Hand-over note after the customer visit

The customer is a specialist maker who sells through dealers. They want a bare, radio-controlled chassis on two rubber tracks, steered by the difference in track speed. Dealers build inspection, fire-fighting and research equipment on it. They expect to sell 100 a year.

What it must do:
- Carry 40 kg of equipment on a flat top of at least 650 x 330 mm. The dealer drills that top to suit, so it must be replaceable by itself. Equipment may overhang the tracks. The top may stand no higher than 420 mm.
- Drive at 0.8 m/s or more on the level, for two hours on a charge.
- Laden, climb a 30 degree slope, turn on the spot on concrete, and stay put on that slope when the power goes.
- Clear 90 mm of debris under the belly, and drop off an 80 mm kerb laden without a hard knock to the instruments.
- Ship on one 1,200 x 800 mm pallet with nothing overhanging, aerial on or off.
- Weigh no more than 60 kg empty, so that two people can load it.

Supply is 48 V, because the dealers already stock those chargers, with 1,200 W of drive power in all. There must be a stop button that cuts the drives whatever the electronics do.

It works outdoors from -20 to 40 °C, in mud and rain, and gets hosed down. They ask for IP55.

Dealers have hand tools and no lift. They must be able to change a track and the parts that wear against it, and to swap a drive motor without taking the track off.

Dealers would pay about €14,000. That leaves roughly €7,000 for parts and work, with little money for tooling. How and where it is made is open.

**Design reasoning**

**Loads from the brief**

I size for 69 kg empty, since the pieces add up to that (see the check). Laden that is 109 kg, or 1,069 N. I take rolling drag as a tenth of the force on the ground.

- 30 degree slope: 535 N of weight and 93 N of drag make 314 N a track.
- Turn on the spot, friction 0.8, ground contact 541 mm: 0.8 x 1,069 x 0.541 / 4 = 116 N m. Over a 565 mm gauge that is 205 N a track, plus 53 N of drag.
- Kerb: half the weight lands on the front pair of stations.

**Choices that shape the machine**

| Question | Taken | Set aside, and why |
|---|---|---|
| Track | Stock, 148 wide, 38 pitches of 60 mm | Own track: its mould would have to be paid for by 100 machines a year |
| Drive | Motor lengthwise on a worm reducer | Motor in line with the sprocket: half the hull is 179.5 mm inside and the motor alone is 170 |
| Running gear | Arms between two side plates | Arms on 16 mm stub pins from the hull: 1.5 kN at 100 mm is 150 N m, or 373 MPa |
| Hull | 3 mm aluminium | 2 mm steel: about 12 kg heavier |

The price decides the first row, and the wheels are laid out round the track's 2,280 mm. The sprocket sits at the tail and the idler at the nose. Both are clear of the ground, so the track meets a kerb on a ramp of about 50 degrees.

**Getting it onto the pallet**

The hull is 365 mm wide. The idler axles are the widest thing: they reach 94.5 mm to each side of the track's middle. Inward that leaves 5.5 mm to the hull wall. Outward it makes the machine 754 mm wide, though the tracks measure only 713. The deck stands at 371 mm and the treads reach about 351, so equipment can overhang them.

**Springs stiff enough for a kerb**

Each side has three trailing arms, each with a bought coil-over shock of 79 N/mm and 32 mm stroke. One spring stores 0.5 x 79,000 x 0.032² = 40 J. Dropping 80 mm and then using 43 mm of wheel travel puts 535 x 0.123 = 66 J into the front pair, which holds 81 J. At half the rate it would hold 40 J and hit its stops.

At full stroke the spring pushes with 2.53 kN, and the wheel pair under it carries 1.56 kN. These two figures size the arms, axles and eyes. The price is a firm ride: it takes the machine's whole laden weight to press one middle station in by 25 mm.

**Side frames hung from a thin wall**

Two 6 mm plates, 68 mm apart, hold pivots, shocks, upper rollers and tensioner. Each frame is built on the bench and hangs on six 60 mm standoffs. If the outer wheel alone takes the 1.56 kN, 157.5 mm from the wall, that is 246 N m, or 4.1 kN that pulls at one screw and presses as hard at the other, 60 mm above it. At the middle and rear stations 5 mm pads and a cross member back the wall. The front station has one standoff beside it, on bare wall under a thick washer. O-rings seal the standoffs.

**Torque at the sprocket**

Nine pins on a 60 mm pitch move the track 540 mm a turn, an effective radius of 86 mm.

| | N m a side |
|---|---|
| 30 degree slope | 27 |
| Turn on the spot | 22 |
| Motor 1.9 x 30:1 x 0.7 | 40 |
| Allowed by the reducer | 34, peak 52 |

The controller holds the reducer's limit. At 3,000 rpm the sprocket turns at 100 rpm, or 0.9 m/s. Two 600 W motors make up the 1,200 W. The spring brake's 2 N m becomes 60 at the sprocket, against the 23 that the slope pulls with.

With track tension of 300 N, the peak pull on the sprocket is 300 + 300 + 605 = 1.2 kN. It acts 100 mm outside the wall. Two 25 x 47 x 12 bearings with centres 49 mm apart carry it in a flanged housing: 2.45 kN on the outer, 1.25 kN on the inner. The shaft sees 1.2 kN x 51 mm = 61 N m, or 40 MPa in bending at 25 mm.

The sprocket is an aluminium disc between two acetal rings, each cut in one with its nine pins. The rings wear and the disc stays.

**Materials and processes at 100 a year**

| Pieces | Material | Process |
|---|---|---|
| Hull tub, end frames, covers | 5052, 3 mm | laser, brake; powder coat |
| Cross members, pads, doublers | 5052, 3 and 5 mm | laser, the members bent; welded in |
| Side plates, arm plates | 6061, 6 mm | laser, drilled, anodised |
| Arm hubs, sprocket discs, bearing housings | 6061 | turned, anodised |
| Standoffs, eye spacers, sprocket hubs | 7075 | turned |
| Pivot pins | 303 stainless | turned |
| Axles, drive shafts | C45 | turned, zinc |
| Wheel spacers, collars | free-cutting steel | turned, zinc |
| Wheels, pin rings | acetal | turned, milled |
| Cover gaskets | closed-cell foam | cut |

No piece needs a mould. The 32 wheels come in four sizes of 400 to 1,200 a year, so I turn them. Bent sheets keep an inside radius of one thickness.

**Keeping water out and the cold harmless**

Nose, deck and tail are separate covers on 2.2 mm foam. They seat on rivet-nut heads 1.5 mm high, so at the screws the foam is squeezed by 32 per cent. The rivet nuts are closed. A lip seal guards each drive shaft, and a membrane vent evens the pressure. The wheels and idlers run on sealed bearings. Shielded ones turn a little more easily, but hosing would shorten their life.

At -20 °C a 110 mm acetal bore shrinks 0.38 mm more than aluminium, so the pin rings get 0.4 mm of play. In the wheels the acetal grips the bearings by 0.2 mm, which lasts to about 70 °C in the idlers and 80 °C in the others.

**Power and wiring**

A 48 V, 15 Ah pack lies on the floor. Current runs through a 30 A fuse, main switch and contactor to a two-channel motor controller. The stop button breaks the supply of the contactor's coil, so the drives lose power and the brakes close by their springs.

Each motor has three cables: power, encoder and brake. No cable crosses a moving joint. Switches, charge socket and aerial sit on the tail cover, which unplugs from the hull.

**Assembly, and the dealer's bench**

1. Press nuts and studs into the loose sheets, weld and coat the hull, set the rivet nuts.
2. Build the side frames with their inner wheels and bolt them on.
3. Screw the bearing housings on from outside. Slide the geared motors onto shaft and studs from inside, then fit the sprockets.
4. Draw the idlers back, lever the tracks on, fit the outer wheels, tighten.
5. Fit battery, electronics tray, tail panel, nose and deck.

A motor comes out through the deck opening once the tail cover is off and the electronics tray is lifted; housing, sprocket and track stay. The idler slides 10 mm back for fitting and 20 mm forward for wear.

**Check against the brief**

| Target | Verdict |
|---|---|
| 40 kg on the deck | Met for a spread load: 400 N over the 340 mm span gives about 17 MPa, and six times that at full bump, or 100 of the 193 at which 5052-H32 yields. Not shown for small feet in the middle |
| Flat top 650 x 330 | Met: 730 x 363 between the bends; screw heads stand 3 mm proud |
| Top replaceable, equipment overhangs | Met: separate deck, about 20 mm above the treads |
| Top at most 420 mm | Met: 374 over the screw heads |
| 0.8 m/s | Met: 0.9 |
| Two hours | To be tested: 720 Wh at about 200 W suggests 3.6 |
| Slope, turning, holding | Met on torque: 27 and 22 of 34 N m; the brake holds 60 against 23 |
| Belly 90 mm | Met: 106 under the nose cover's lip, about 105 laden |
| 80 mm kerb | Missed: the energy fits, 66 of 81 J, but the bare 3 mm wall at the front standoffs gives the 246 N m no second screw to work against. Each side needs a second screw there, lower and further back to clear the idler and the approach roller, and a wall backed by a pad and an upright beside the battery, which adds weight. To be worked out: the screw's place clear of the front wheel at full bump, and a pad and upright stiff enough to carry the pull of both screws to the floor and the top flange. Then to be tested, above all there |
| Pallet | Met: 754 wide, 1,053 long with the idlers fully forward; the aerial's tip stays 38 inside the rear treads |
| 60 kg | Missed: about 69 |
| 48 V, 1,200 W, stop button | Met |
| IP55, -20 to 40 °C | To be tested |
| Motor out with track on | Met |
| Track and pin rings changed with hand tools | To be tested: the drive lugs have to be levered over the sprocket. If they won't go, the sprocket, which one screw holds on its shaft, has to be drawn off together with the track |
| €7,000 | Not costed, which has to be done before release; stock track, stock reducers and mould-free pieces serve it |

The excess weight is spread out: hull 13 kg, tracks 15, wheels and sprockets 13.5, drives 11. Taking the battery out for loading saves only 4.4 kg. So that nobody has to lift 69 kg, each machine comes with a pair of folding ramps, which it climbs by itself. Wet rubber can slide on metal at 30 degrees, so they are ribbed, and long enough to lie no steeper than 20; will the customer take them in place of the 60 kg?

Other weak spots, of which I accept only the first:
- A track change means taking off eight outer wheels.
- The idler is not sprung, so full bump leaves an estimated 30 to 43 mm of slack in the track. Whether the 22 mm lugs still guide it then must be worked out and tried; if not, the idler needs a spring.
- Full torque is for minutes; the controller cuts back when the motors get hot in the closed hull. So that the machine can't roll back or run away down a slope then, the controller is set to close both brakes as soon as a motor turns against its ramped command or well ahead of it. How long the slope's 27 N m lasts at 40 °C is still to be measured; if too briefly, the motors need a heat path to the hull wall.
- Heavy equipment should stand near the deck's long edges, not in the middle, until I have worked out the bending under small feet there and, if need be, added a stiffener below the deck.

The model below still lacks the front wall's backing and second screws, and its parts list leaves out the ramps. I won't release it until the backing and screws are in, the brakes catch a rollback or a runaway, the weak spots that I don't accept are settled, the cost is worked out, and the customer has answered on the ramps.

design.py (build123d, millimetres) builds the pieces and their assembly, and ends with product, the parts list, where each made piece names the folder of its shop programs. Its other words: bodies: what moves as one, the first standing still; joins: how the copies of a body hold; joints: a tree, each at 0 in the pose drawn; stops: copies that meet at the end of a range; loops: pins that close a linkage; couples: gears, screws, belts and cables; rolls: how it runs on the floor; springs: their two ends; order: each copy with the way it comes from, and how far; show: about six seconds of the product at work; along: threaded on before the wire is fixed; carries: the load of its use; yearly: how many are made in a year; spec: the ratings, loads, sizes and flows of such a product; drives: what moves each axis; tools: tool points with their payload; harnesses: wires and cables with their ends, holds and runs, cut to length; tolerances: datums, sizes and fits that matter, by piece. Part 1 of 3:

FILE: design.py
"""Rubber-tracked robot chassis. The nose points to -x, the left side is -y."""
from functools import cache
from math import acos, atan2, cos, degrees, dist, pi, radians, sin, tan

from build123d import *


def polar(start, length, angle):
    return (start[0] + length * cos(radians(angle)), start[1] + length * sin(radians(angle)))


def heading(a, b):
    return degrees(atan2(b[1] - a[1], b[0] - a[0]))


def inset(points, depth):
    """The line that runs at this depth to the right of the one through points."""
    ways = [heading(a, b) for a, b in zip(points, points[1:])]
    turns = [(a, (b - a + 180) % 360 - 180) for a, b in zip([ways[0], *ways], [*ways, ways[-1]])]
    return [polar(p, depth / cos(radians(turn / 2)), way + turn / 2 - 90) for p, (way, turn) in zip(points, turns)]


def belt_normal(first, second):
    """The outward direction of the belt's run between two wheels (centre, radius), going anticlockwise."""
    (a, ra), (b, rb) = first, second
    return heading(a, b) - degrees(acos((ra - rb) / dist(a, b)))


def slope(start, angle):
    """A face of the hull: x runs along it, up the nose and then on toward the tail, z points out of it."""
    return Plane((start[0], 0, start[1]), (cos(radians(angle)), 0, sin(radians(angle))), (-sin(radians(angle)), 0, cos(radians(angle))))


# ---------------------------------------------------------------- sizes
CLEAR = {3: 3.4, 4: 4.5, 5: 5.5, 6: 6.6, 8: 9}  # ISO 273, medium
CLINCH_HOLE, RIVET_HOLE = {4: 5.4, 5: 6.4, 6: 8.75}, 7
BOLT_HOLE, CAP_BORE, SINK_D = 8.2, 11, 18  # close hole for M8, counterbore for ISO 4762 M6, countersink for ISO 10642 M8
TAP_DRILL, TAP_RUN_OUT = {6: 5, 8: 6.8}, 4
LEAD = 0.5  # lead-in chamfer
EDGE_BREAK = 0.3  # on cut edges that a hand meets
UP = (Align.CENTER, Align.CENTER, Align.MIN)

# Track
GAUGE, TRACK_W, BELT, PITCH, LINKS = 565, 148, 11, 60, 38  # a stock track, 148 x 60 x 38: the wheels are laid out for its 2280
CORD = 7.5  # the cords, and so the pitch line, above the running face
TREAD_H, BAR_TOP, BAR_FOOT, BAR_L = 16, 9, 22, 112
BLOCK_TOP, BLOCK_FOOT, BLOCK_W = 27, 34, 26
LUG_H, LUG_TOP, LUG_FOOT = 22, 9, 28  # two rows of drive lugs, with the sprocket's disc between them
LUG_SHOULDER = (23, 14)  # width and height: the pins drive on the steep flanks below it, and come in past the taper above it
LUG_SECTION = [(11.5, -1), (15, LUG_H), (28, LUG_H), (41, 14), (45, -1)]  # (from the middle, height): it guides on the wheels, and is bevelled over the side plates
FIRST_BAR = 44  # along the pitch line from the top of the idler

# Wheels, (x, z)
IDLER_D, ROAD_D, UPPER_D, APPROACH_D, SPROCKET_D = 132, 110, 84, 75, 160  # the sprocket's pitch at the cords is 1.1 over the track's: the last pin in mesh drives, and the first comes in free
RIM_W, RIM_T, RECESS, HUB_WALL, SPACER = 22, 5, 4, 6, 5
BACK_RECESS = {ROAD_D: 10, IDLER_D: 12, APPROACH_D: 12, UPPER_D: 13}  # deeper where the wheel carries less
WHEEL_BEARING, IDLER_BEARING, DRIVE_BEARING = (12, 32, 10), (17, 40, 12), (25, 47, 12)  # 6201, 6203, 6005
WHEEL_HOLES, ROAD_HOLE, IDLER_HOLE = 6, (38, 12), (44, 14)  # circle's radius, hole
WHEEL_PRESS = 0.2  # the acetal grips the outer rings up to 70 C in the idlers, and 80 C in the other wheels
SPACER_PLAY = 1  # a web in the hub keeps the loose spacer between the bearings this near the axis
AXLE_D, IDLER_AXLE_D, IDLER_SPACER_D, RELIEF = 16, 26, 22, 3.5
AXLE_HOLE, CENTRE_HOLE = WHEEL_BEARING[0] + 0.2, 3
AXLE_THREAD, IDLER_THREAD = (10, 1.5, 12), (12, 1.75, 18)  # diameter, pitch, length
SEAT_END = {WHEEL_BEARING: 2, IDLER_BEARING: -1}  # from the outer bearing's face: under the last spacer, or short of the idler's washer
IDLER_WASHER_BORE = IDLER_THREAD[0] + 0.5
BELT_TOP = 323
IDLER = (-400, BELT_TOP - IDLER_D / 2)
SPROCKET = (431, 168)
ROAD = [(x, TREAD_H + BELT + ROAD_D / 2) for x in (-265, -4, 276)]
BEDDED = 0.4  # a roller on a straight run presses so far into the belt
UPPER = [(x, BELT_TOP - UPPER_D / 2 + lift) for x, lift in ((-263, BEDDED), (85, BEDDED), (334, 0))]
WRAPPED = [(IDLER, IDLER_D / 2), (ROAD[0], ROAD_D / 2), (ROAD[2], ROAD_D / 2), (SPROCKET, SPROCKET_D / 2), (UPPER[2], UPPER_D / 2)]
RAMP = belt_normal(*WRAPPED[:2])
APPROACH = polar(polar(IDLER, (IDLER_D - APPROACH_D) / 2 + BEDDED, RAMP), 113, RAMP + 90)

# Side frames; widths count from the middle of the track
PLATE, FRAME_IN, ARM_IN = 6, 34, 27
FRAME_OUT, ARM_OUT = FRAME_IN + PLATE, ARM_IN + PLATE
WHEEL_IN = FRAME_OUT + SPACER
PLATE_TOP, PLATE_LOW, LOBE = 294, 229, 21
ARM_L, ARM_DROP, ARM_EYE, ARM_STRUT = 185, 46, 100, 61  # length, angle below level, pivot to strut, strut's angle
FRONT_L, FRONT_DROP, FRONT_EYE, FRONT_STRUT = 140, 58, 70, 54
ARM_ROOT_R, ARM_TIP_R, APPROACH_BOSS_R = 21, 15, 12
STATIONS = [(FRONT_L, FRONT_DROP, FRONT_EYE, FRONT_STRUT), *[(ARM_L, ARM_DROP, ARM_EYE, ARM_STRUT)] * 2]
PIVOT_D, BUSH_D, ARM_HUB_D, ARM_BORE, BUSH_FLANGE, END_PLAY = 16, 18, 28, 25, 1, 0.2
ARM_HUB_END = FRAME_IN - BUSH_FLANGE - END_PLAY
PIVOT_SPIGOT, PIVOT_FLATS = (12, 5), (13, 12)  # diameter and length; across and wide
THICK_WASHER = (21, 8.4, 4)  # DIN 7349: over the front pin's spigot, and over a standoff's O-ring seat where the wall has no pad
SLACKEN, TIGHTEN, TENSION_X, TENSION_BLOCK = 10, 20, -352, 16  # idler's slide, which takes up 34 of track, and its screw's block
TENSION_L, TENSION_SLEEVE = 110, 22  # the sleeve brings the screw's head just behind the idler
TENSION_HEAD = TENSION_X + TENSION_BLOCK / 2 + 0.1 + TENSION_SLEEVE
SPANNER_WINDOW = (16, 52)  # in the outer plate, beside that head: a spanner swings 50 degrees in it

# Bought coil-over shocks: 450 lb/in, which is 79 N/mm
SHOCK_L, STROKE = 130, 32
SAG = (6, 3, 3)  # at rest; the front spring also holds the track's 300 N of tension, and pays out as it slackens
SPRING_D, SPRING_WIRE, SPRING_COILS = 44, 6.5, 5.5
SEAT, TOP_SEAT, SEAT_D, SEAT_T, PILOT_D = 20, 25, 46, 4, 30  # from each eye to the spring's end
EYE_D, EYE_BODY, EYE_W, EYE_SPACER_D = 14, 26, 24, 18
ROD_D, PISTON_D, PISTON_T, DAMPER_D, GUIDE_L = 10, 22, 6, 27, 10
BUMP_D, BUMP_T, BUMP_SQUEEZED = 24, 10, 6  # the rubber ring has room to bulge inside the spring
PIVOTS = [polar(wheel, length, 180 - drop) for wheel, (length, drop, _, _) in zip(ROAD, STATIONS)]
LOW_EYES = [polar(pivot, eye, -drop) for pivot, (_, drop, eye, _) in zip(PIVOTS, STATIONS)]
TOP_EYES = [polar(eye, SHOCK_L - sag, station[3]) for eye, sag, station in zip(LOW_EYES, SAG, STATIONS)]
TIE_SCREWS, TIE_THREAD = [*PIVOTS, (TENSION_X, IDLER[1])], 18
MOUNT_Z = 275
OVER_PIVOTS = [(x, MOUNT_Z) for x, _ in PIVOTS[1:]]
PLATE_MOUNTS = [(-303, 238), *OVER_PIVOTS, (235, MOUNT_Z)]  # the first is beside the front pivot and the idler
MOUNTS, PADDED_MOUNTS = PLATE_MOUNTS + PIVOTS[1:], OVER_PIVOTS + PIVOTS[1:]
PLATE_WINDOWS = [(-205, -148), (-114, -20), (18, 66), (102, 131), (165, 218)]  # of the inner plate

# Hull
SHEET, BEND_R = 3, 3
BEND = SHEET + BEND_R
HULL_W, BELLY, DECK_Z = 365, 110, 371
WALL_OUT, WALL_IN = HULL_W / 2, HULL_W / 2 - SHEET
GASKET, GASKET_W, SEAL_GAP = 2.2, 8, 1.5  # the covers seat on the rivet nuts' heads, with the foam squeezed by 32%
SUNK = SHEET + SEAL_GAP
NOSE, NOSE_ANGLE, BROW_ANGLE, TAIL_ANGLE = (-438, 342), 71, 30, 41
NOSE_L, BROW_L = (NOSE[1] - BELLY) / sin(radians(NOSE_ANGLE)), (DECK_Z - NOSE[1]) / sin(radians(BROW_ANGLE))
TAIL_L = 200
CHIN, BROW, STERN = polar(NOSE, NOSE_L, -NOSE_ANGLE), polar(NOSE, BROW_L, BROW_ANGLE), (346, DECK_Z)
RIM = inset([CHIN, NOSE, BROW, STERN, polar(STERN, TAIL_L, -TAIL_ANGLE)], SUNK)  # the tub's edge under the covers
TAIL_X, FLOOR = RIM[-1][0], BELLY + SHEET
NOSE_FACE, BROW_FACE, DECK_FACE, TAIL_FACE = slope(CHIN, 180 - NOSE_ANGLE), slope(NOSE, BROW_ANGLE), slope((0, DECK_Z), 0), slope(STERN, -TAIL_ANGLE)
SKIRT, SEAM, STERN_SEAM, WELD_GAP = 25, 2.5, 3.5, 0.1
SKIRT_PLAY = 0.6  # a side, over the rivet nuts' heads: room for the powder coat and the scatter of both bends
SKIRT_OUT = WALL_OUT + SEAL_GAP + SKIRT_PLAY + SHEET
HATCH_X, LAND = (-345, 305), 24  # openings under the covers
HATCH_Y = WALL_IN - LAND
CHIN_LIP, CHIN_GAP = 20, 0.5  # the nose cover's lower edge is folded under the belly, which keeps it straight on its gasket
SCREW_Y, SKIRT_SCREW, COVER_HOLE = 170, 16, 6
FLANGE_SCREWS = [(x, y) for x in (-320, -107, 107) for y in (-SCREW_Y, SCREW_Y)]
FRONT_LIP_SCREWS, REAR_LIP_SCREWS = [(-360, 0)], [(320, y) for y in (-SCREW_Y, 0, SCREW_Y)]
DECK_SCREWS = FLANGE_SCREWS + FRONT_LIP_SCREWS + REAR_LIP_SCREWS
NOSE_SCREWS = [(s, y) for s in (26, 211) for y in (-SCREW_Y, SCREW_Y)]
BROW_SCREWS = [(46, y) for y in (-SCREW_Y, SCREW_Y)]
TAIL_SCREWS = [(s, y) for s in (45, TAIL_L - LAND) for y in (-SCREW_Y, SCREW_Y)] + [(9.5, 0), (TAIL_L - 9.5, 0)]
DECK_SIDE_SCREWS = [(x, DECK_Z - SKIRT_SCREW) for x in (-329, -38, 247)]  # the first is 6 further forward, so that its rivet nut clears the deck's
TAIL_SIDE_SCREWS = [polar(polar(STERN, LAND, -TAIL_ANGLE), SKIRT_SCREW, -90 - TAIL_ANGLE)]  # the driver passes between two tread bars
ANTENNA_AT, ANTENNA_L = (35, 63), 195
STOP_AT, SWITCH_AT, CHARGE_AT, VENT_AT = (110, 115), (92, -115), (55, 120), (60, 0)  # on the tail
PANEL_HOLES = [(ANTENNA_AT, 6.5), (STOP_AT, 22.3), (SWITCH_AT, 22.3), (CHARGE_AT, 16.2), (VENT_AT, 12.2)]  # SMA, IEC 60947, GX16, M12
STANDOFF_L, STANDOFF_AF = GAUGE / 2 - FRAME_OUT - WALL_OUT, 22
STUD_L, STUD_OUT = 35, 15  # a steel stud ties a standoff to its pivot pin
STANDOFF_THREAD, O_RING, O_RING_SEAT = 23, (10, 2), 1.5
CROSS_TOP, CROSS_H, CROSS_FLANGE, CROSS_SCREW, EAR = 265, 95, 30, (19, 138), 28
CROSS_OFFSET, MOUNT_PAD, MOUNT_PAD_AT = 15, (52, 136, 5), (5, 233)  # a pad backs the wall between each pair of frame screws and its cross member
CROSS_X = (PIVOTS[1][0] + CROSS_OFFSET, PIVOTS[2][0] - CROSS_OFFSET)

# Drive; lengths count outward from the hull's wall
DISC_T, DISC_RIM, PIN_RING_T, PIN_RING_BORE, RIM_EDGE = 12, 6, 8, 110, 1.5  # a ring of pins lies on each face of the disc's rim
PIN_RING_PLAY = 0.4  # on the disc's register: the acetal shrinks onto it at -20 C
PINS, PIN_CIRCLE, PIN_D, PIN_L, PIN_ROOT, PIN_EDGE = 9, 67, 20, 25, 1, 1.5
PIN_SINK, PIN_HOLLOW, PIN_LASH = 7, 12, 2
PIN_TOP, RING_SEAT = PIN_RING_T + PIN_L, (DISC_T - DISC_RIM) / 2
HUB_SCREWS, HUB_CIRCLE, HUB_D, HUB_L = 6, 21, 56, 23
DISC_POCKET = (30, 52, 6)  # the outer face is sunk round the hub: radii and depth
DISC_IN = GAUGE / 2 - DISC_T / 2 - WALL_OUT
DISC_PILOT, SHAFT_D, SHAFT_IN, QUILL_D = 4, DRIVE_BEARING[0], -85, 18
HUB_KEY, QUILL_KEY = (8, 7, 20, 4), (6, 6, 50, 3.5)  # DIN 6885 A: width, height, length, depth in the shaft
HUB_KEY_AT, QUILL_KEY_AT = DISC_IN - HUB_L / 2, -55
FLANGE_D, FLANGE_T, FLANGE_CIRCLE, BARREL_D, PAPER = 98, 8, 41, 58, 0.5
REDUCER_CIRCLE, REGISTER = 37.5, 60  # side face of a size 40 worm reducer
HOUSING_IN, HOUSING_OUT, INNER_BEARING, OUTER_BEARING, SEAL_AT, SEAL = -12, 65, -6, 43, 56, (25, 40, 7)  # DIN 3760 seal
CIRCLIP_T, CIRCLIP_GROOVE = 1.75, (49.5, 1.85)  # DIN 472 for a bore of 47
CIRCLIP_AT = INNER_BEARING - END_PLAY - CIRCLIP_GROOVE[1]
RING_T, REDUCER_W, WORM_OFFSET, MOTOR_FACE, RATIO = 10, 73, 40, 70, 30
MOTOR_SIZE, MOTOR_L, MOTOR_CIRCLE, MOTOR_PILOT, MOTOR_SHAFT = 60, 170, 35, 50, 14  # 60 mm servo flange
RING_D, RING_SINK, NUT_ROOM, MOTOR_FLANGE = 100, 6.5, 12.5, 7
RING_TURN, RING_EAR, RING_EAR_W, RING_EAR_HOLE = 135, (82, 55), 20, 7.5  # two ears, at a radius and an angle to each side of up and forward
RING_EARS, RING_STUDS = ([polar((0, 0), RING_EAR[0], middle + s * RING_EAR[1]) for s in (-1, 1)] for middle in (0, RING_TURN))
COLLAR_D, SHAFT_THREAD, HUB_THREAD = 30, 20, 17
DOUBLER_T, DOUBLER_HALF, STUD_EDGE = 5, 50, 9
DRIVE_WALL = SHEET + DOUBLER_T
REDUCER_Y = WALL_OUT - DRIVE_WALL - RING_T - REDUCER_W / 2
GLAND_BACK, GLAND_PITCH, GLAND_TOP = MOTOR_L - 10, 14, 38  # the motor's three cable outlets

# Electrics, (x, y), all
BATTERY, BATTERY_X, THIN, PAD, PAD_SQUEEZED = (150, 260, 72), -225, 2, 3, 2
STRAP_Y, STRAP_W, STRAP_STUD = 60, 30, 94
FLOOR_STUDS = [(BATTERY_X + a * STRAP_STUD, b * STRAP_Y) for a in (-1, 1) for b in (-1, 1)]
BATTERY_Z = FLOOR + THIN + PAD_SQUEEZED
BATTERY_SOCKETS = [(25, -105), (25, 105)]
TRAY, TRAY_Z = (270, 298), CROSS_TOP + SHEET
TRAY_SCREWS = [(x + a * CROSS_SCREW[0], b * CROSS_SCREW[1]) for x, a in zip(CROSS_X, (1, -1)) for b in (-1, 1)]
CONTROLLER, CONTROLLER_AT, CONTROLLER_HOLES = (100, 170, 42), (70, 0), [(x, y) for x in (-44, 44) for y in (-93, 93)]
CHANNEL_Y, SOCKET_PITCH, SOCKET_Z, LEDGE_Z, CONTROLLER_STUDS, COMMAND_Y = 50, 22, 24, 20, [(-60, -60), (-60, -20)], 55
CONTACTOR_AT, CONTACTOR_H, CONTACTOR_HOLES, CONTACTOR_STUDS = (-65, -60), 42, [(0, -27), (0, 27)], [(-11, 0), (11, 0)]
MAIN_FUSE_AT, CONTROL_FUSE_AT, CHARGE_FUSE_AT = (-20, -125), (-123, 25), (-35, 139)
FUSE_H, FUSE_HOLES, FUSE_STUDS = 14, [(-30, 0), (30, 0)], [(-15, 0), (15, 0)]
RECEIVER, RECEIVER_AT = (47, 26, 15), (32, 120)
BOARD, BOARD_AT, BOARD_LIFT = (70, 90, 1.6), (-62, 60), 7
BOARD_HOLES = [(a * (BOARD[0] / 2 - 4), b * (BOARD[1] / 2 - 4)) for a in (-1, 1) for b in (-1, 1)]
BOARD_PLUGS = {"J1": (-26, -26), "J2": (-12, 37), "J3": (4, -37), "J4": (27, 24), "J5": (27, -8)}  # supply, stop button, coil, receiver, controller
ON_TRAY = [("Motor controller", Pos(CONTROLLER_AT), CONTROLLER_HOLES), ("Contactor", Pos(CONTACTOR_AT), CONTACTOR_HOLES),
           ("Main fuse", Pos(MAIN_FUSE_AT), FUSE_HOLES), ("Control fuse", Pos(CONTROL_FUSE_AT) * Rot(Z=90), FUSE_HOLES), ("Charge fuse", Pos(CHARGE_FUSE_AT), FUSE_HOLES)]
FOOT_T = 4  # of the units on the tray
TIE_Z, TRAY_TIES = 325, [(-115, -105), (-70, -10), (-120, 118)]
LEFT_TIES, RIGHT_TIES = ([(x, TIE_Z) for x in row] for row in ((-5, 100, 185), (-10, 110, 195)))  # on the walls, (x, z)
PANEL_TIE, PANEL_PLUGS = (54, 88), (255, 150)  # under the tail cover; its two plug pairs lie under the deck's hatch


# ---------------------------------------------------------------- sketches
def turned(*points):
    """Half section of a round piece about z, through (r, z) or (r, z, chamfer)."""
    corners = []
    for before, p, after in zip([points[-1], *points], points, [*points[1:], points[0]]):
        corners += [polar(p, p[2], heading(p, q)) for q in (before, after)] if len(p) == 3 else [p]
    with BuildSketch(Plane.XZ) as section:
        with BuildLine():
            Polyline(*corners, close=True)
        make_face()
    return section.sketch


def both_ends(*points):
    """The points of a half section, and their mirror image about z = 0."""
    return [*points, *[(p[0], -p[1], *p[2:]) for p in reversed(points)]]


def folded(plane, points, t=SHEET):
    """Section of a bent sheet: the metal lies to the right of the line through points. The inside radius is one thickness."""
    inner = inset(points, t)
    with BuildSketch(plane) as section:
        with BuildLine():
            Polyline(*inner, *reversed(points), close=True)
        make_face()
        for before, p, after, q in zip(points, points[1:], points[2:], inner[1:]):
            turns_right = (heading(before, p) - heading(p, after)) % 360 < 180
            for corner, radius in zip((q, p) if turns_right else (p, q), (t, 2 * t)):
                fillet(section.vertices().sort_by_distance((*corner, 0))[0], radius)
    return section.sketch


def outline(plane, *points):
    """A closed outline through (u, v) or (u, v, radius)."""
    with BuildSketch(plane) as shape:
        with BuildLine():
            Polyline(*[p[:2] for p in points], close=True)
        make_face()
        for u, v, radius in (p for p in points if len(p) == 3):
            fillet(shape.vertices().sort_by_distance((u, v, 0))[0], radius)
    return shape.sketch


def circles(plane, points, d):
    with BuildSketch(plane) as shape:
        with Locations(*points):
            Circle(d / 2)
    return shape.sketch


def window(plane, start, end, half_width, radius=6):
    with BuildSketch(plane) as shape:
        with Locations(((start + end) / 2, 0)):
            RectangleRounded(end - start, 2 * half_width, radius)
    return shape.sketch


def keyway(key, shaft_d, at):
    """Outline of a key at the floor of its seat, on the +x side of a shaft along z."""
    width, _, length, depth = key
    with BuildSketch(Plane.YZ.offset(shaft_d / 2 - depth)) as shape:
        with Locations((0, at)):
            SlotOverall(length, width, rotation=90)
    return shape.sketch


def ring_of(count, radius, start=0):
    return [polar((0, 0), radius, start + 360 * k / count) for k in range(count)]


def brushed(blank, t=SHEET):
    """The piece with the edges of its laser-cut outline and openings broken on both faces: it is too large to tumble, and goes through the deburring brushes."""
    with BuildPart() as piece:
        add(blank)
        across = [e for e in piece.edges().filter_by(GeomType.LINE) if abs(e.length - t) < 0.01]
        cuts = [f for f in piece.faces() if len(f.edges()) > 3 and sum(e in across for e in f.edges()) >= 2 and f.area < f.outer_wire().length * t / 2]
        chamfer([e for e in piece.edges() if sum(e in f.edges() for f in cuts) == 1], EDGE_BREAK)
    return piece.part


def rim_x(z):
    """Where the tub's undercut front edge lies at this height."""
    return RIM[1][0] + (RIM[1][1] - z) / tan(radians(NOSE_ANGLE))


# ---------------------------------------------------------------- hull
def both_sides(*points):
    return [*points, *[(-u, v) for u, v in reversed(points)]]


TUB_SECTION = both_sides((HATCH_Y, DECK_Z - SUNK), (WALL_OUT, DECK_Z - SUNK), (WALL_OUT, BELLY))
NOSE_FRAME_SECTION = [(rim_x(FLOOR), FLOOR), RIM[1], RIM[2], (HATCH_X[0] - WELD_GAP, DECK_Z - SUNK)]
TAIL_FRAME_SECTION = [(HATCH_X[1] + WELD_GAP, DECK_Z - SUNK), RIM[3], RIM[4], (TAIL_X, FLOOR)]
CROSS_SECTION = [(CROSS_FLANGE, -CROSS_H), (0, -CROSS_H), (0, 0), (CROSS_FLANGE, 0)]
CHIN_FOLD = polar(CHIN, (SHEET + CHIN_GAP) / sin(radians(NOSE_ANGLE)), -NOSE_ANGLE)
NOSE_COVER_SECTION = [polar(CHIN_FOLD, CHIN_LIP, 0), CHIN_FOLD, NOSE, polar(NOSE, BROW_L - SEAM, BROW_ANGLE)]


def hull_tub_blank():
    """As cut, bent and drilled."""
    top = DECK_Z - SUNK
    with BuildPart() as tub:
        extrude(folded(Plane.YZ, TUB_SECTION[1:-1]), TAIL_X + 10, both=True)
        side = outline(Plane.XZ, (rim_x(BELLY), BELLY - 1), (rim_x(BELLY), BELLY + 2 * BEND), (rim_x(BELLY + 3 * BEND), BELLY + 3 * BEND), *RIM[1:], (TAIL_X, BELLY - 1))
        extrude(side, HULL_W, both=True, mode=Mode.INTERSECT)
        # Inward flanges along the hatch, with a relief at each end
        with Locations((sum(HATCH_X) / 2, 0, top - BEND)):
            Box(HATCH_X[1] - HATCH_X[0], HULL_W, BEND, align=UP, mode=Mode.SUBTRACT)
        with Locations((HATCH_X[0] - SHEET / 2, 0, top - BEND - 2), (HATCH_X[1] + SHEET / 2, 0, top - BEND - 2)):
            Box(SHEET, HULL_W, BEND + 2, align=UP, mode=Mode.SUBTRACT)
        extrude(folded(Plane.YZ.offset(HATCH_X[0]), TUB_SECTION), HATCH_X[1] - HATCH_X[0], dir=(1, 0, 0))
        extrude(circles(DECK_FACE, FLANGE_SCREWS, RIVET_HOLE), -2 * SUNK, mode=Mode.SUBTRACT)
        flange_screws = [(SPROCKET[0] + x, SPROCKET[1] + z) for x, z in ring_of(4, FLANGE_CIRCLE)]
        for points, d in ((DECK_SIDE_SCREWS + TAIL_SIDE_SCREWS, RIVET_HOLE), (MOUNTS, CLEAR[8]), (flange_screws, CLEAR[6]), ([SPROCKET], REGISTER + 0.4)):
            extrude(circles(Plane.XZ, points, d), HULL_W, both=True, mode=Mode.SUBTRACT)
        extrude(circles(Plane.XY.offset(BELLY), FLOOR_STUDS, 5), SHEET, mode=Mode.SUBTRACT)
    return tub.part


@cache
def make_hull_tub():
    return brushed(hull_tub_blank())


def frame_corners(foot):
    """What an end frame loses to the tub's two bottom bends."""
    return [outline(foot, (-1, s * (WALL_IN - 4)), (-1, s * WALL_IN), (3, s * WALL_IN)) for s in (-1, 1)]


@cache
def make_nose_frame():
    with BuildPart() as frame:
        extrude(folded(Plane.XZ, NOSE_FRAME_SECTION), WALL_IN - WELD_GAP, both=True)
        for corner in frame_corners(slope(NOSE_FRAME_SECTION[0], 180 - NOSE_ANGLE)):
            extrude(corner, BEND, both=True, mode=Mode.SUBTRACT)
        extrude(window(NOSE_FACE, LAND, NOSE_L - LAND, HATCH_Y), -2 * SUNK, mode=Mode.SUBTRACT)
        for face, points in ((NOSE_FACE, NOSE_SCREWS), (BROW_FACE, BROW_SCREWS), (DECK_FACE, FRONT_LIP_SCREWS)):
            extrude(circles(face, points, RIVET_HOLE), -2 * SUNK, mode=Mode.SUBTRACT)
    return frame.part


@cache
def make_tail_frame():
    with BuildPart() as frame:
        extrude(folded(Plane.XZ, TAIL_FRAME_SECTION), WALL_IN - WELD_GAP, both=True)
        for corner in frame_corners(slope(TAIL_FRAME_SECTION[-1], 90)):
            extrude(corner, BEND, both=True, mode=Mode.SUBTRACT)
        extrude(window(TAIL_FACE, LAND, TAIL_L - LAND, HATCH_Y), -2 * SUNK, mode=Mode.SUBTRACT)
        for face, points in ((TAIL_FACE, TAIL_SCREWS), (DECK_FACE, REAR_LIP_SCREWS)):
            extrude(circles(face, points, RIVET_HOLE), -2 * SUNK, mode=Mode.SUBTRACT)
    return frame.part


@cache
def make_cross_member():  # its ears back the walls' pads up to above the side frames' upper screws
    end = WALL_IN - MOUNT_PAD[2] - WELD_GAP
    with BuildPart() as member:
        extrude(folded(Plane.XZ, CROSS_SECTION), end, both=True)
        with Locations(*[(0, s * WALL_IN, -BEND - 2) for s in (-1, 1)]):
            Box(3 * CROSS_FLANGE, 2 * (EAR + SHEET), EAR, align=UP, mode=Mode.SUBTRACT)
        with Locations(*[(SHEET / 2, s * (WALL_IN - EAR + end) / 2, -BEND - 2) for s in (-1, 1)]):
            Box(SHEET, end - WALL_IN + EAR, EAR + BEND + 2, align=UP)
        extrude(circles(Plane.XY, [(CROSS_SCREW[0], s * CROSS_SCREW[1]) for s in (-1, 1)], CLINCH_HOLE[5]), -SHEET, mode=Mode.SUBTRACT)
        extrude(circles(Plane.XY, [(CROSS_SCREW[0], y) for _, y in CONTROLLER_HOLES[:2]], 12), -SHEET, mode=Mode.SUBTRACT)  # room for the tray's nuts
        with Locations(Plane.YZ), Locations((0, -CROSS_H / 2)), GridLocations(70, 0, 4, 1):
            Hole(27)
    return member.part


@cache
def make_mount_pad():
    with BuildPart() as pad:
        with BuildSketch(), Locations(MOUNT_PAD_AT):
            RectangleRounded(*MOUNT_PAD[:2], 10)
        extrude(amount=MOUNT_PAD[2] / 2, both=True)
        with Locations((0, PIVOTS[1][1]), (0, MOUNT_Z)):
            Hole(CLEAR[8] / 2 + 0.25)
    return pad.part


@cache
def make_wall_doubler():  # spreads the track's pull; its clinch nuts take the bearing housing, and its studs the geared motor
    half, edge, ((x1, z1), (x2, z2)) = DOUBLER_HALF, STUD_EDGE, RING_STUDS
    with BuildPart() as plate:
        extrude(outline(Plane.XY, (half, -half, 6), (half, half / 2, 20), (x1 + edge, z1 + edge, 8), (x1 - edge, z1 + edge, 8), (x2 - edge, z2 + edge, 8), (x2 - edge, z2 - edge, 8),
                        (-half / 2, -half, 20)), DOUBLER_T / 2, both=True)
        Hole(REGISTER / 2 + 0.5)
        with PolarLocations(FLANGE_CIRCLE, 4):
            Hole(CLINCH_HOLE[6] / 2)
        with Locations(*RING_STUDS):
            Hole(6 / 2)
    return plate.part


LID = [(-SKIRT_OUT, -SKIRT), (-SKIRT_OUT, 0), (SKIRT_OUT, 0), (SKIRT_OUT, -SKIRT)]
MITRE_TOP = BEND + 1
MITRE = (SKIRT - MITRE_TOP) * tan(radians(TAIL_ANGLE / 2))


def deck_blank():
    """As cut, bent and drilled."""
    end = STERN[0] - STERN_SEAM
    with BuildPart() as deck:
        extrude(folded(Plane.YZ.offset(BROW[0]), LID), end - BROW[0], dir=(1, 0, 0))
        extrude(outline(Plane.XZ, (end, -MITRE_TOP), (end - MITRE, -SKIRT), (end, -SKIRT)), HULL_W, both=True, mode=Mode.SUBTRACT)
        extrude(circles(Plane.XY, DECK_SCREWS, COVER_HOLE), -SHEET, mode=Mode.SUBTRACT)
        extrude(circles(Plane.XZ, [(x, -SKIRT_SCREW) for x, _ in DECK_SIDE_SCREWS], COVER_HOLE), HULL_W, both=True, mode=Mode.SUBTRACT)
    return deck.part


@cache
def make_deck():
    return brushed(deck_blank())


def tail_cover_blank():
    """As cut, bent and drilled."""
    with BuildPart() as cover:
        extrude(folded(Plane.YZ.offset(SEAM), LID), TAIL_L - 2 * SEAM, dir=(1, 0, 0))
        extrude(outline(Plane.XZ, (SEAM, -MITRE_TOP), (SEAM, -SKIRT), (SEAM + MITRE, -SKIRT)), HULL_W, both=True, mode=Mode.SUBTRACT)
        extrude(circles(Plane.XY, TAIL_SCREWS, COVER_HOLE), -SHEET, mode=Mode.SUBTRACT)
        for at, d in PANEL_HOLES:
            extrude(circles(Plane.XY, [at], d), -SHEET, mode=Mode.SUBTRACT)
        side_screws = [(TAIL_FACE.to_local_coords(Vector(x, 0, z)).X, -SKIRT_SCREW) for x, z in TAIL_SIDE_SCREWS]
        extrude(circles(Plane.XZ, side_screws, COVER_HOLE), HULL_W, both=True, mode=Mode.SUBTRACT)
    return cover.part


@cache
def make_tail_cover():
    return brushed(tail_cover_blank())


def nose_cover_blank():
    """As cut and bent."""
    with BuildPart() as cover:
        extrude(folded(Plane.XZ, NOSE_COVER_SECTION), WALL_OUT, both=True)
        for face, points in ((NOSE_FACE, NOSE_SCREWS), (BROW_FACE, BROW_SCREWS)):
            extrude(circles(face, points, COVER_HOLE), -SUNK, mode=Mode.SUBTRACT)
    return cover.part


@cache
def make_nose_cover():
    return brushed(nose_cover_blank())


def gasket(start, end):
    """A narrow frame of closed-cell EPDM round an opening, inside its screws."""
    with BuildPart() as foam:
        extrude(window(Plane.XY, start - GASKET_W, end + GASKET_W, HATCH_Y + GASKET_W, 6 + GASKET_W), GASKET)
        extrude(window(Plane.XY, start, end, HATCH_Y), GASKET, mode=Mode.SUBTRACT)
    return foam.part


@cache
def make_deck_gasket():
    return gasket(*HATCH_X)


@cache
def make_nose_gasket():
    return gasket(LAND, NOSE_L - LAND)


@cache
def make_tail_gasket():
    return gasket(LAND, TAIL_L - LAND)


# ---------------------------------------------------------------- track
def belt_runs():
    """For each wheel that the track wraps: centre, radius, the angle at which it runs on, its wrap, and the straight run after it."""
    leaves = [belt_normal(a, b) for a, b in zip(WRAPPED, [*WRAPPED[1:], WRAPPED[0]])]
    return [(c, r, on, (off - on) % 360, dist(polar(c, r, off), polar(*after, off)))
            for (c, r), after, on, off in zip(WRAPPED, [*WRAPPED[1:], WRAPPED[0]], [leaves[-1], *leaves], leaves)]


RUN_LENGTHS = [(r + CORD) * radians(wrap) + run for _, r, _, wrap, run in belt_runs()]


def on_belt(s):
    """The place on the running face at s along the pitch line; z points outward."""
    for (centre, r, on, wrap, run), length in zip(belt_runs(), RUN_LENGTHS):
        if s <= length:
            angle = on + min(degrees(s / (r + CORD)), wrap)
            return slope(polar(polar(centre, r, angle), max(s - length + run, 0), angle + 90), angle - 90).location
        s -= length


def belt_outline(height):
    with BuildSketch(Plane.XZ) as shape:
        with BuildLine():
            arcs = [CenterArc(centre, r + height, on, wrap) for centre, r, on, wrap, _ in belt_runs()]
            for a, b in zip(arcs, [*arcs[1:], arcs[0]]):
                Line(a @ 1, b @ 0)
        make_face()
    return shape.sketch


def drive_lug():
    with BuildPart() as lug:
        extrude(outline(Plane.YZ, *[(y, -height) for y, height in LUG_SECTION]), LUG_FOOT, both=True)
        extrude(outline(Plane.XZ, *both_sides((LUG_FOOT / 2, 1), (LUG_SHOULDER[0] / 2, -LUG_SHOULDER[1]), (LUG_TOP / 2, -LUG_H))), TRACK_W / 2, both=True, mode=Mode.INTERSECT)
    return lug.part


def track_link():
    """One pitch's tread bar with its middle block, and its two drive lugs; their roots lie in the belt."""
    top, root, lug = BELT + TREAD_H, BELT / 2, drive_lug()

    def tooth(plane, foot, tip):
        return outline(plane, (-foot / 2, root), (foot / 2, root), (foot / 2, BELT + 1), (tip / 2, top), (-tip / 2, top), (-foot / 2, BELT + 1))

    with BuildPart() as link:
        extrude(tooth(Plane.XZ, BAR_FOOT, BAR_TOP), TRACK_W / 2, both=True)
        extrude(tooth(Plane.YZ, TRACK_W - 2, BAR_L), BAR_FOOT, both=True, mode=Mode.INTERSECT)
        extrude(tooth(Plane.XZ, BLOCK_FOOT, BLOCK_TOP), BLOCK_W / 2, both=True)
        add([lug, mirror(lug, Plane.XZ, mode=Mode.PRIVATE)])
    return link.part


@cache
def make_rubber_track():  # bought, with its cords and plies cured in; drawn as it lies on the wheels
    link = track_link()
    with BuildPart() as track:
        extrude(belt_outline(BELT), TRACK_W / 2, both=True)
        extrude(belt_outline(0), TRACK_W / 2, both=True, mode=Mode.SUBTRACT)
        with Locations(*[on_belt(FIRST_BAR + k * PITCH) for k in range(LINKS)]):
            add(link)
    return track.part


# ---------------------------------------------------------------- side frames
def side_plate():
    """What the inner and the outer plate share: outline, idler slot, roller and strut holes."""
    (x1, z1), (xi, zi), end = PIVOTS[0], IDLER, UPPER[2][0] + 17
    nose = xi - TIGHTEN - 15
    lobes = [p for x, z in PIVOTS[1:] for p in ((x - 50, PLATE_LOW, 8), (x - 25, z - LOBE, 8), (x + 30, z - LOBE, 6), (x + 42, PLATE_LOW, 25))]
    with BuildPart() as plate:
        extrude(outline(Plane.XY, (nose, zi + 12, 12), (nose, zi - 12, 12), (x1 - 20, z1 - LOBE, 12), (x1 + 28, z1 - LOBE, 6), (x1 + 38, PLATE_LOW, 35), *lobes,
                        (end - 55, PLATE_LOW, 15), (end, PLATE_TOP - 26, 12), (end, PLATE_TOP, 15), (xi, PLATE_TOP, 20)), PLATE / 2, both=True)
        with BuildSketch():
            with Locations((xi + (SLACKEN - TIGHTEN) / 2, zi)):
                SlotCenterToCenter(SLACKEN + TIGHTEN, IDLER_BEARING[0] + 0.3)
        extrude(amount=PLATE, both=True, mode=Mode.SUBTRACT)
        with Locations(*UPPER):
            Hole(AXLE_HOLE / 2)
        with Locations(*TOP_EYES):
            Hole(BOLT_HOLE / 2)
        with Locations(*TIE_SCREWS):
            Hole(CLEAR[8] / 2)
    return plate.part


def outer_plate(face):
    blank = side_plate()
    with BuildPart() as plate:
        add(blank)
        with Locations(*[Plane((x, z, face * PLATE / 2), z_dir=(0, 0, face)) for x, z in TIE_SCREWS]):
            CounterSinkHole(CLEAR[8] / 2, SINK_D / 2, counter_sink_angle=90)
        with BuildSketch(), Locations((TENSION_HEAD + 5, IDLER[1] - 1)):
            RectangleRounded(*SPANNER_WINDOW, 3)
        extrude(amount=PLATE, both=True, mode=Mode.SUBTRACT)
    return plate.part


@cache
def make_left_side_plate():
    return brushed(outer_plate(1), PLATE)


@cache
def make_right_side_plate():
    return brushed(outer_plate(-1), PLATE)


def inner_plate():
    blank = side_plate()
    with BuildPart() as plate:
        add(blank)
        with Locations(*PLATE_MOUNTS):
            Hole(CLEAR[8] / 2)
        with Locations(*PIVOTS):
            Hole(PIVOT_SPIGOT[0] / 2 + 0.1)
        for start, end in PLATE_WINDOWS:
            extrude(window(Plane((0, (PLATE_TOP + PLATE_LOW) / 2, 0)), start, end, 17, 10), PLATE, both=True, mode=Mode.SUBTRACT)
    return plate.part


@cache
def make_inner_side_plate():
    return brushed(inner_plate(), PLATE)


@cache
def make_frame_standoff():  # tapped blind from each end, so that no water passes it
    with BuildPart() as standoff:
        with BuildSketch():
            RegularPolygon(STANDOFF_AF / 2, 6, major_radius=False)
        extrude(amount=STANDOFF_L)
        revolve(tapped(8, TIE_THREAD, STANDOFF_L, -1), mode=Mode.SUBTRACT)
        revolve(tapped(8, STANDOFF_THREAD), mode=Mode.SUBTRACT)
        Cylinder(O_RING[0] / 2 + O_RING[1], O_RING_SEAT, align=UP, mode=Mode.SUBTRACT)
    return standoff.part


def tapped(d, depth, mouth=0, way=1):
    """Half section of a blind thread along z, with its drilled run-out and point."""
    r, end = TAP_DRILL[d] / 2, depth + TAP_RUN_OUT
    return turned(*[(x, mouth + way * z) for x, z in ((0, 0), (d / 2, 0), (d / 2, depth), (r, depth), (r, end), (0, end + r * tan(radians(20))))])


def arm_plate(eye, *axles):
    """Each axle is (place, radius of its boss)."""
    with BuildPart() as arm:
        # Each pair of bosses is joined by its outer tangents
        bosses = [((0, 0), ARM_ROOT_R), *axles]
        normals = [belt_normal(a, b) for a, b in zip(bosses, [*bosses[1:], bosses[0]])]
        with BuildSketch():
            with BuildLine():
                arcs = [CenterArc(at, r, on, (off - on) % 360) for (at, r), on, off in zip(bosses, [normals[-1], *normals], normals)]
                for a, b in zip(arcs, [*arcs[1:], arcs[0]]):
                    Line(a @ 1, b @ 0)
            make_face()
        extrude(amount=PLATE / 2, both=True)
        Hole(ARM_BORE / 2)
        with Locations(*[at for at, _ in axles]):
            Hole(AXLE_HOLE / 2)
        with Locations((eye, 0)):
            Hole(BOLT_HOLE / 2)
    return arm.part


@cache
def make_swing_arm():
    return arm_plate(ARM_EYE, ((ARM_L, 0), ARM_TIP_R))


@cache
def make_front_arm():  # it also carries the approach roller
    roller = polar((0, 0), dist(PIVOTS[0], APPROACH), heading(PIVOTS[0], APPROACH) + FRONT_DROP)
    return arm_plate(FRONT_EYE, (roller, APPROACH_BOSS_R), ((FRONT_L, 0), ARM_TIP_R))


@cache
def make_arm_hub():  # its spigots are 0.04 tight in the arms
    spigot = ARM_BORE / 2 + 0.02
    with BuildPart() as hub:
        revolve(turned(*both_ends((ARM_HUB_D / 2, ARM_IN), (spigot, ARM_IN), (spigot, ARM_HUB_END, LEAD), (BUSH_D / 2, ARM_HUB_END, LEAD))))
    return hub.part


@cache
def make_pivot_pin():  # 0.1 of play in the bushes, of which pressing the arms on takes 0.03; its spigot stands in the inner plate
    r, spigot, end = PIVOT_D / 2 - 0.05, PIVOT_SPIGOT[0] / 2, FRAME_IN + PIVOT_SPIGOT[1]
    with BuildPart() as pin:
        revolve(turned((0, -FRAME_IN), (r, -FRAME_IN, 0.3), (r, FRAME_IN, 0.3), (spigot, FRAME_IN), (spigot, end, LEAD), (0, end)))
        revolve(tapped(8, TIE_THREAD, -FRAME_IN), mode=Mode.SUBTRACT)
        revolve(tapped(8, TIE_THREAD + PIVOT_SPIGOT[1], end, -1), mode=Mode.SUBTRACT)
        with GridLocations(PIVOT_FLATS[0] + PIVOT_D, 0, 2, 1):
            Box(PIVOT_D, PIVOT_D, PIVOT_FLATS[1], mode=Mode.SUBTRACT)
    return pin.part


@cache
def make_tension_block():
    with BuildPart() as block:
        Box(TENSION_BLOCK, TENSION_BLOCK, 2 * FRAME_IN)
        for end in (-1, 1):
            revolve(tapped(8, TIE_THREAD, end * FRAME_IN, -end), mode=Mode.SUBTRACT)
        with Locations(Plane.YZ):
            Hole(BOLT_HOLE / 2)
    return block.part


@cache
def make_tension_sleeve():
    return tube(13, BOLT_HOLE, TENSION_SLEEVE)


# ---------------------------------------------------------------- shocks
BUMP_AT = SEAT + SEAT_T
DAMPER_END = BUMP_AT + BUMP_SQUEEZED + STROKE - SHOCK_L  # from the upper eye
PISTON_AT = SHOCK_L + DAMPER_END + GUIDE_L  # from the lower eye


def shock_half(section):
    """A turned half of the shock with its eye, whose flanged bushes turn on a steel sleeve."""
    with BuildPart() as half:
        revolve(section)
        extrude(circles(Plane.XZ, [(0, 0)], EYE_BODY), EYE_W / 2 - 2, both=True)
        extrude(circles(Plane.XZ, [(0, 0)], EYE_SPACER_D + 2), EYE_W / 2 - END_PLAY, both=True)
        with Locations(Plane.XZ):
            Hole(EYE_D / 2)
    return half.part


@cache
def make_shock_rod():
    back, rod, piston = SEAT - SEAT_T, ROD_D / 2, PISTON_D / 2 - 0.05
    return shock_half(turned((0, 0), (9, 0), (9, back), (SEAT_D / 2, back, LEAD), (SEAT_D / 2, SEAT, LEAD), (PILOT_D / 2, SEAT), (PILOT_D / 2, BUMP_AT, 1), (rod, BUMP_AT),
                             (rod, PISTON_AT), (piston, PISTON_AT), (piston, PISTON_AT + PISTON_T), (0, PISTON_AT + PISTON_T)))


@cache
def make_shock_body():
    back, guide, floor = SEAT_T - TOP_SEAT, ROD_D / 2 + 0.05, DAMPER_END + GUIDE_L
    return shock_half(turned((0, 0), (9, 0), (9, -14), (DAMPER_D / 2, -14, 2), (DAMPER_D / 2, back), (SEAT_D / 2, back, LEAD), (SEAT_D / 2, -TOP_SEAT, LEAD), (PILOT_D / 2, -TOP_SEAT),
                             (PILOT_D / 2, -TOP_SEAT - SEAT_T, 1), (DAMPER_D / 2, -TOP_SEAT - SEAT_T), (DAMPER_D / 2, DAMPER_END, 1), (guide, DAMPER_END), (guide, floor),
                             (PISTON_D / 2, floor), (PISTON_D / 2, -17), (0, -17)))


def tube(outside, bore, length, edge=0):
    with BuildPart() as piece:
        Cylinder(outside / 2, length, align=UP)
        Hole(bore / 2)
        if edge:
            chamfer(piece.edges().filter_by(GeomType.CIRCLE), edge)
    return piece.part


@cache
def make_coil_spring(sag):  # with ground ends
    length, radius = SHOCK_L - sag - SEAT - TOP_SEAT, (SPRING_D - SPRING_WIRE) / 2
    with BuildPart() as spring:
        with BuildLine():
            coil = Helix(length / SPRING_COILS, length, radius)
        with BuildSketch(Plane(coil @ 0, z_dir=coil % 0)):
            Circle(SPRING_WIRE / 2)
        sweep(path=coil, is_frenet=True)
        Box(2 * SPRING_D, 2 * SPRING_D, length, align=UP, mode=Mode.INTERSECT)
    return spring.part


@cache
def make_bump_stop():
    return tube(BUMP_D, ROD_D - 0.2, BUMP_T)


@cache
def make_eye_sleeve():
    return tube(EYE_D - 0.06, BOLT_HOLE, EYE_W)


@cache
def make_lower_eye_spacer():
    return tube(EYE_SPACER_D, BOLT_HOLE, ARM_IN - EYE_W / 2)


@cache
def make_upper_eye_spacer():
    return tube(EYE_SPACER_D, BOLT_HOLE, FRAME_IN - EYE_W / 2)


# ---------------------------------------------------------------- wheels
def wheel_width(bearing):
    return 2 * bearing[2] + SPACER


def web_bore(bearing):
    return (IDLER_SPACER_D if bearing == IDLER_BEARING else AXLE_D) + 2 * SPACER_PLAY


def wheel_blank(d, bearing):
    """As turned: tread, hub, and a bearing seat on each side of a shoulder."""
    seat, hub, half = (bearing[1] - WHEEL_PRESS) / 2, bearing[1] / 2 + HUB_WALL, wheel_width(bearing) / 2
    shoulder, web = bearing[1] / 2 - 2, SPACER / 2 - 1
    with BuildPart() as blank:
        revolve(turned(*both_ends((d / 2, RIM_W / 2, 1.5), (hub, RIM_W / 2), (hub, half, LEAD), (seat, half, LEAD), (seat, SPACER / 2),
                                  (shoulder, SPACER / 2), (shoulder, web), (web_bore(bearing) / 2, web))))
    return blank.part


def wheel(d, bearing, holes=None):
    blank, hub, rim = wheel_blank(d, bearing), bearing[1] / 2 + HUB_WALL, d / 2 - RIM_T
    with BuildPart() as piece:
        add(blank)
        for s, floor in ((1, RIM_W / 2 - RECESS), (-1, RIM_W / 2 - BACK_RECESS[d])):
            revolve(outline(Plane.XZ, (hub, s * floor, 1), (rim, s * floor, 1), (rim, s * RIM_W), (hub, s * RIM_W)), mode=Mode.SUBTRACT)
        if holes:
            with PolarLocations(holes[0], WHEEL_HOLES):
                Hole(holes[1] / 2)
    return piece.part


@cache
def make_road_wheel():
    return wheel(ROAD_D, WHEEL_BEARING, ROAD_HOLE)


@cache
def make_idler_wheel():
    return wheel(IDLER_D, IDLER_BEARING, IDLER_HOLE)


@cache
def make_upper_roller():
    return wheel(UPPER_D, WHEEL_BEARING)


@cache
def make_approach_roller():
    return wheel(APPROACH_D, WHEEL_BEARING)


def thread_start(bearing):
    return WHEEL_IN + wheel_width(bearing) + SEAT_END[bearing] + RELIEF


def axle_section(middle_d, shoulder, bearing, thread):
    """The seats slide in the inner rings (g6 once plated) and end clear of what clamps them."""
    (d, pitch, length), seat = thread, bearing[0] / 2 - 0.012
    start, root = thread_start(bearing), d / 2 - 0.7 * pitch
    return turned(*both_ends((middle_d / 2, shoulder), (seat, shoulder), (seat, start - RELIEF, LEAD), (root, start - RELIEF), (root, start), (d / 2, start),
                             (d / 2, start + length, 1.2), (CENTRE_HOLE / 2, start + length), (0, start + length - CENTRE_HOLE / 2)))


def hexagon_axle(shoulder):
    """Its middle stays as hexagon bar, which a spanner holds against the locknuts."""
    with BuildPart() as axle:
        revolve(axle_section(AXLE_D - 1, shoulder, WHEEL_BEARING, AXLE_THREAD))
        extrude(hexagon(0, AXLE_D), shoulder, both=True)
    return axle.part


@cache
def make_wheel_axle():
    return hexagon_axle(ARM_IN)


@cache
def make_roller_axle():
    return hexagon_axle(FRAME_IN)


@cache
def make_idler_axle():
    with BuildPart() as axle:
        revolve(axle_section(IDLER_AXLE_D, FRAME_IN, IDLER_BEARING, IDLER_THREAD))
        with Locations(Plane.YZ):
            Hole(8 / 2)  # M8 for the tension screw
    return axle.part


@cache
def make_wheel_spacer():
    return tube(AXLE_D, WHEEL_BEARING[0] + 0.1, SPACER)


@cache
def make_arm_spacer():
    return tube(AXLE_D, WHEEL_BEARING[0] + 0.1, WHEEL_IN - ARM_OUT)


@cache
def make_idler_spacer():
    return tube(IDLER_SPACER_D, IDLER_BEARING[0] + 0.1, SPACER)


@cache
def make_idler_washer():  # it sits on the thread, and carries the whole face of the nut
    return tube(IDLER_SPACER_D, IDLER_WASHER_BORE, SPACER)

@cache
def make_idler_collar():  # its wide face bridges the side plate's slot
    bore = IDLER_BEARING[0] / 2 + 0.05
    with BuildPart() as collar:
        revolve(turned((bore, 0), (IDLER_AXLE_D / 2, 0), (IDLER_AXLE_D / 2, SPACER - 1), (IDLER_SPACER_D / 2, SPACER - 1), (IDLER_SPACER_D / 2, SPACER), (bore, SPACER)))
    return collar.part


# ---------------------------------------------------------------- sprocket and drive
def disc_blank():
    """As turned, with a register for a pin ring on each face."""
    register, rim, front = (PIN_RING_BORE - PIN_RING_PLAY) / 2, SPROCKET_D / 2, DISC_T - RING_SEAT
    with BuildPart() as blank:
        revolve(turned((SHAFT_D / 2, 0, LEAD), (register, 0, LEAD), (register, RING_SEAT), (rim, RING_SEAT, EDGE_BREAK), (rim, front, EDGE_BREAK), (register, front), (register, DISC_T, LEAD),
                       (CLEAR[8] / 2, DISC_T, (SINK_D - CLEAR[8]) / 2), (CLEAR[8] / 2, DISC_PILOT), (SHAFT_D / 2, DISC_PILOT)))
    return blank.part


@cache
def make_sprocket_disc():
    blank, (inner, outer, depth) = disc_blank(), DISC_POCKET
    with BuildPart() as disc:
        add(blank)
        revolve(outline(Plane.XZ, (inner, DISC_T), (inner, DISC_T - depth, 1), (outer, DISC_T - depth, 1), (outer, DISC_T)), mode=Mode.SUBTRACT)
        with PolarLocations(PIN_CIRCLE, PINS):
            Hole(CLEAR[6] / 2)
        with PolarLocations(HUB_CIRCLE, HUB_SCREWS, 30):
            Hole(CLEAR[6] / 2)
    return disc.part


def pin_ring_blank(height):
    """As turned from tube, up to this height."""
    bore, rim = PIN_RING_BORE / 2, SPROCKET_D / 2
    with BuildPart() as blank:
        revolve(turned((bore, 0, 1), (rim, 0, EDGE_BREAK), (rim, PIN_RING_T, RIM_EDGE), (bore, PIN_RING_T)))
        if height > PIN_RING_T:
            extrude(blank.faces().sort_by(Axis.Z)[-1], height - PIN_RING_T)
    return blank.part


def pin_ring(bore, sink):
    """The sprocket's wearing part. At the peak torque one pin of each ring takes 390 N, which is 8 MPa at its root; the ring shares that among the nine screws."""
    base = pin_ring_blank(PIN_RING_T)
    with BuildPart() as ring:
        add(base)
        with Locations((0, 0, PIN_RING_T)), PolarLocations(PIN_CIRCLE, PINS):
            Cylinder(PIN_D / 2, PIN_L, align=UP)
        pin_edges = lambda: ring.edges().filter_by(GeomType.CIRCLE).filter_by(lambda edge: abs(edge.radius - PIN_D / 2) < 0.01).group_by(Axis.Z)
        fillet(pin_edges()[0], PIN_ROOT)
        chamfer(pin_edges()[-1], PIN_EDGE)
        with Locations((0, 0, PIN_TOP)), PolarLocations(PIN_CIRCLE, PINS):
            CounterBoreHole(bore / 2, CAP_BORE / 2, sink)
    return ring.part


@cache
def make_outer_pin_ring():
    return pin_ring(CLEAR[6], PIN_SINK)


@cache
def make_inner_pin_ring():  # tapped M6; the screws' lock is a cyanoacrylate grade for plastics, on a primer
    return pin_ring(6, PIN_HOLLOW)


HUB_KEYWAY = SHAFT_D / 2 + 3.3  # DIN 6885


@cache
def make_sprocket_hub():
    with BuildPart() as hub:
        revolve(turned((SHAFT_D / 2, 0, LEAD), (HUB_D / 2, 0, 1), (HUB_D / 2, HUB_L, 1), (SHAFT_D / 2, HUB_L, LEAD)))
        Box(HUB_KEYWAY, HUB_KEY[0], HUB_L, align=(Align.MIN, Align.CENTER, Align.MIN), mode=Mode.SUBTRACT)
        with Locations((0, 0, HUB_L)), PolarLocations(HUB_CIRCLE, HUB_SCREWS, 30):
            CounterBoreHole(TAP_DRILL[6] / 2, 6 / 2, HUB_THREAD)
    return hub.part


SHAFT_END = DISC_IN + DISC_PILOT


@cache
def make_drive_shaft():  # bearing seats k6; the ends slide in hub and reducer with 0.02 of play
    seat, end, quill, collar = SHAFT_D / 2 + 0.005, SHAFT_D / 2 - 0.01, QUILL_D / 2 - 0.01, COLLAR_D / 2
    inner, step = INNER_BEARING + DRIVE_BEARING[2], OUTER_BEARING + DRIVE_BEARING[2]
    with BuildPart() as shaft:
        revolve(turned((0, SHAFT_IN), (quill, SHAFT_IN, 1), (quill, HOUSING_IN - 2, 1), (seat, HOUSING_IN - 2, 1), (seat, inner), (collar, inner), (collar, OUTER_BEARING),
                       (seat, OUTER_BEARING), (seat, step), (end, step + 1), (end, SHAFT_END, 1), (0, SHAFT_END)))
        revolve(tapped(8, SHAFT_THREAD, SHAFT_END, -1), mode=Mode.SUBTRACT)
        extrude(keyway(HUB_KEY, SHAFT_D, HUB_KEY_AT), 5, mode=Mode.SUBTRACT)
        extrude(keyway(QUILL_KEY, QUILL_D, QUILL_KEY_AT), 5, mode=Mode.SUBTRACT)
    return shaft.part


def housing_blank():
    """As bored. The seats are H7: the outer rings, whose load stands still, are pushed in by hand."""
    spigot, bore, shoulder, seal_end = REGISTER / 2 - 0.02, DRIVE_BEARING[1] / 2 + 0.006, OUTER_BEARING + DRIVE_BEARING[2], SEAL_AT + SEAL[2]
    with BuildPart() as housing:
        revolve(turned((bore, HOUSING_IN, LEAD), (spigot, HOUSING_IN, LEAD), (spigot, PAPER), (FLANGE_D / 2, PAPER, LEAD), (FLANGE_D / 2, PAPER + FLANGE_T, 1),
                       (BARREL_D / 2, PAPER + FLANGE_T, 1.5), (BARREL_D / 2, HOUSING_OUT, 2), (17, HOUSING_OUT), (17, seal_end), (SEAL[1] / 2, seal_end),
                       (SEAL[1] / 2, shoulder, LEAD), (bore, shoulder)))
    return housing.part


@cache
def make_bearing_housing():
    blank = housing_blank()
    with BuildPart() as housing:
        add(blank)
        extrude(circles(Plane.XY.offset(CIRCLIP_AT), [(0, 0)], CIRCLIP_GROOVE[0]), CIRCLIP_GROOVE[1], mode=Mode.SUBTRACT)
        with PolarLocations(FLANGE_CIRCLE, 4):
            Hole(CLEAR[6] / 2)
    return housing.part


def ring_blank():
    """As cut from plate."""
    with BuildPart() as ring:
        with BuildSketch() as shape:
            Circle(RING_D / 2)
            for x, y in RING_EARS:
                SlotCenterPoint((x / 2, y / 2), (x, y), RING_EAR_W)
            fillet([v for v in shape.vertices() if abs(Vector(v).length - RING_D / 2) < 0.01 and abs(v.Y) > 1], 10)
        extrude(amount=RING_T)
        Hole(REGISTER / 2)
    return ring.part


@cache
def make_drive_ring():  # the reducer's flange: one bore centres it on the housing, and the ears take its torque to the wall
    blank = ring_blank()
    with BuildPart() as ring:
        add(blank)
        chamfer(ring.edges().filter_by(GeomType.CIRCLE).filter_by(lambda edge: abs(edge.radius - REGISTER / 2) < 0.01), LEAD)
        with Locations((0, 0, RING_T)), PolarLocations(REDUCER_CIRCLE, 4):
            CounterBoreHole(CLEAR[6] / 2, CAP_BORE / 2, RING_SINK)
        with PolarLocations(FLANGE_CIRCLE, 4, 45):
            Hole(NUT_ROOM / 2)
        with Locations(*RING_EARS):
            Hole(RING_EAR_HOLE / 2)
    return ring.part


@cache
def make_housing_gasket():
    with BuildPart() as paper:
        Cylinder(FLANGE_D / 2, PAPER, align=UP)
        Hole(REGISTER / 2 + 0.2)
        with PolarLocations(FLANGE_CIRCLE, 4):
            Hole(CLEAR[6] / 2)
    return paper.part


# The bought reducer: output along z, worm along x, motor flange toward -x. Teeth aren't drawn.
WORM_FACE = Plane((-MOTOR_FACE, WORM_OFFSET, 0), (0, 1, 0), (1, 0, 0))
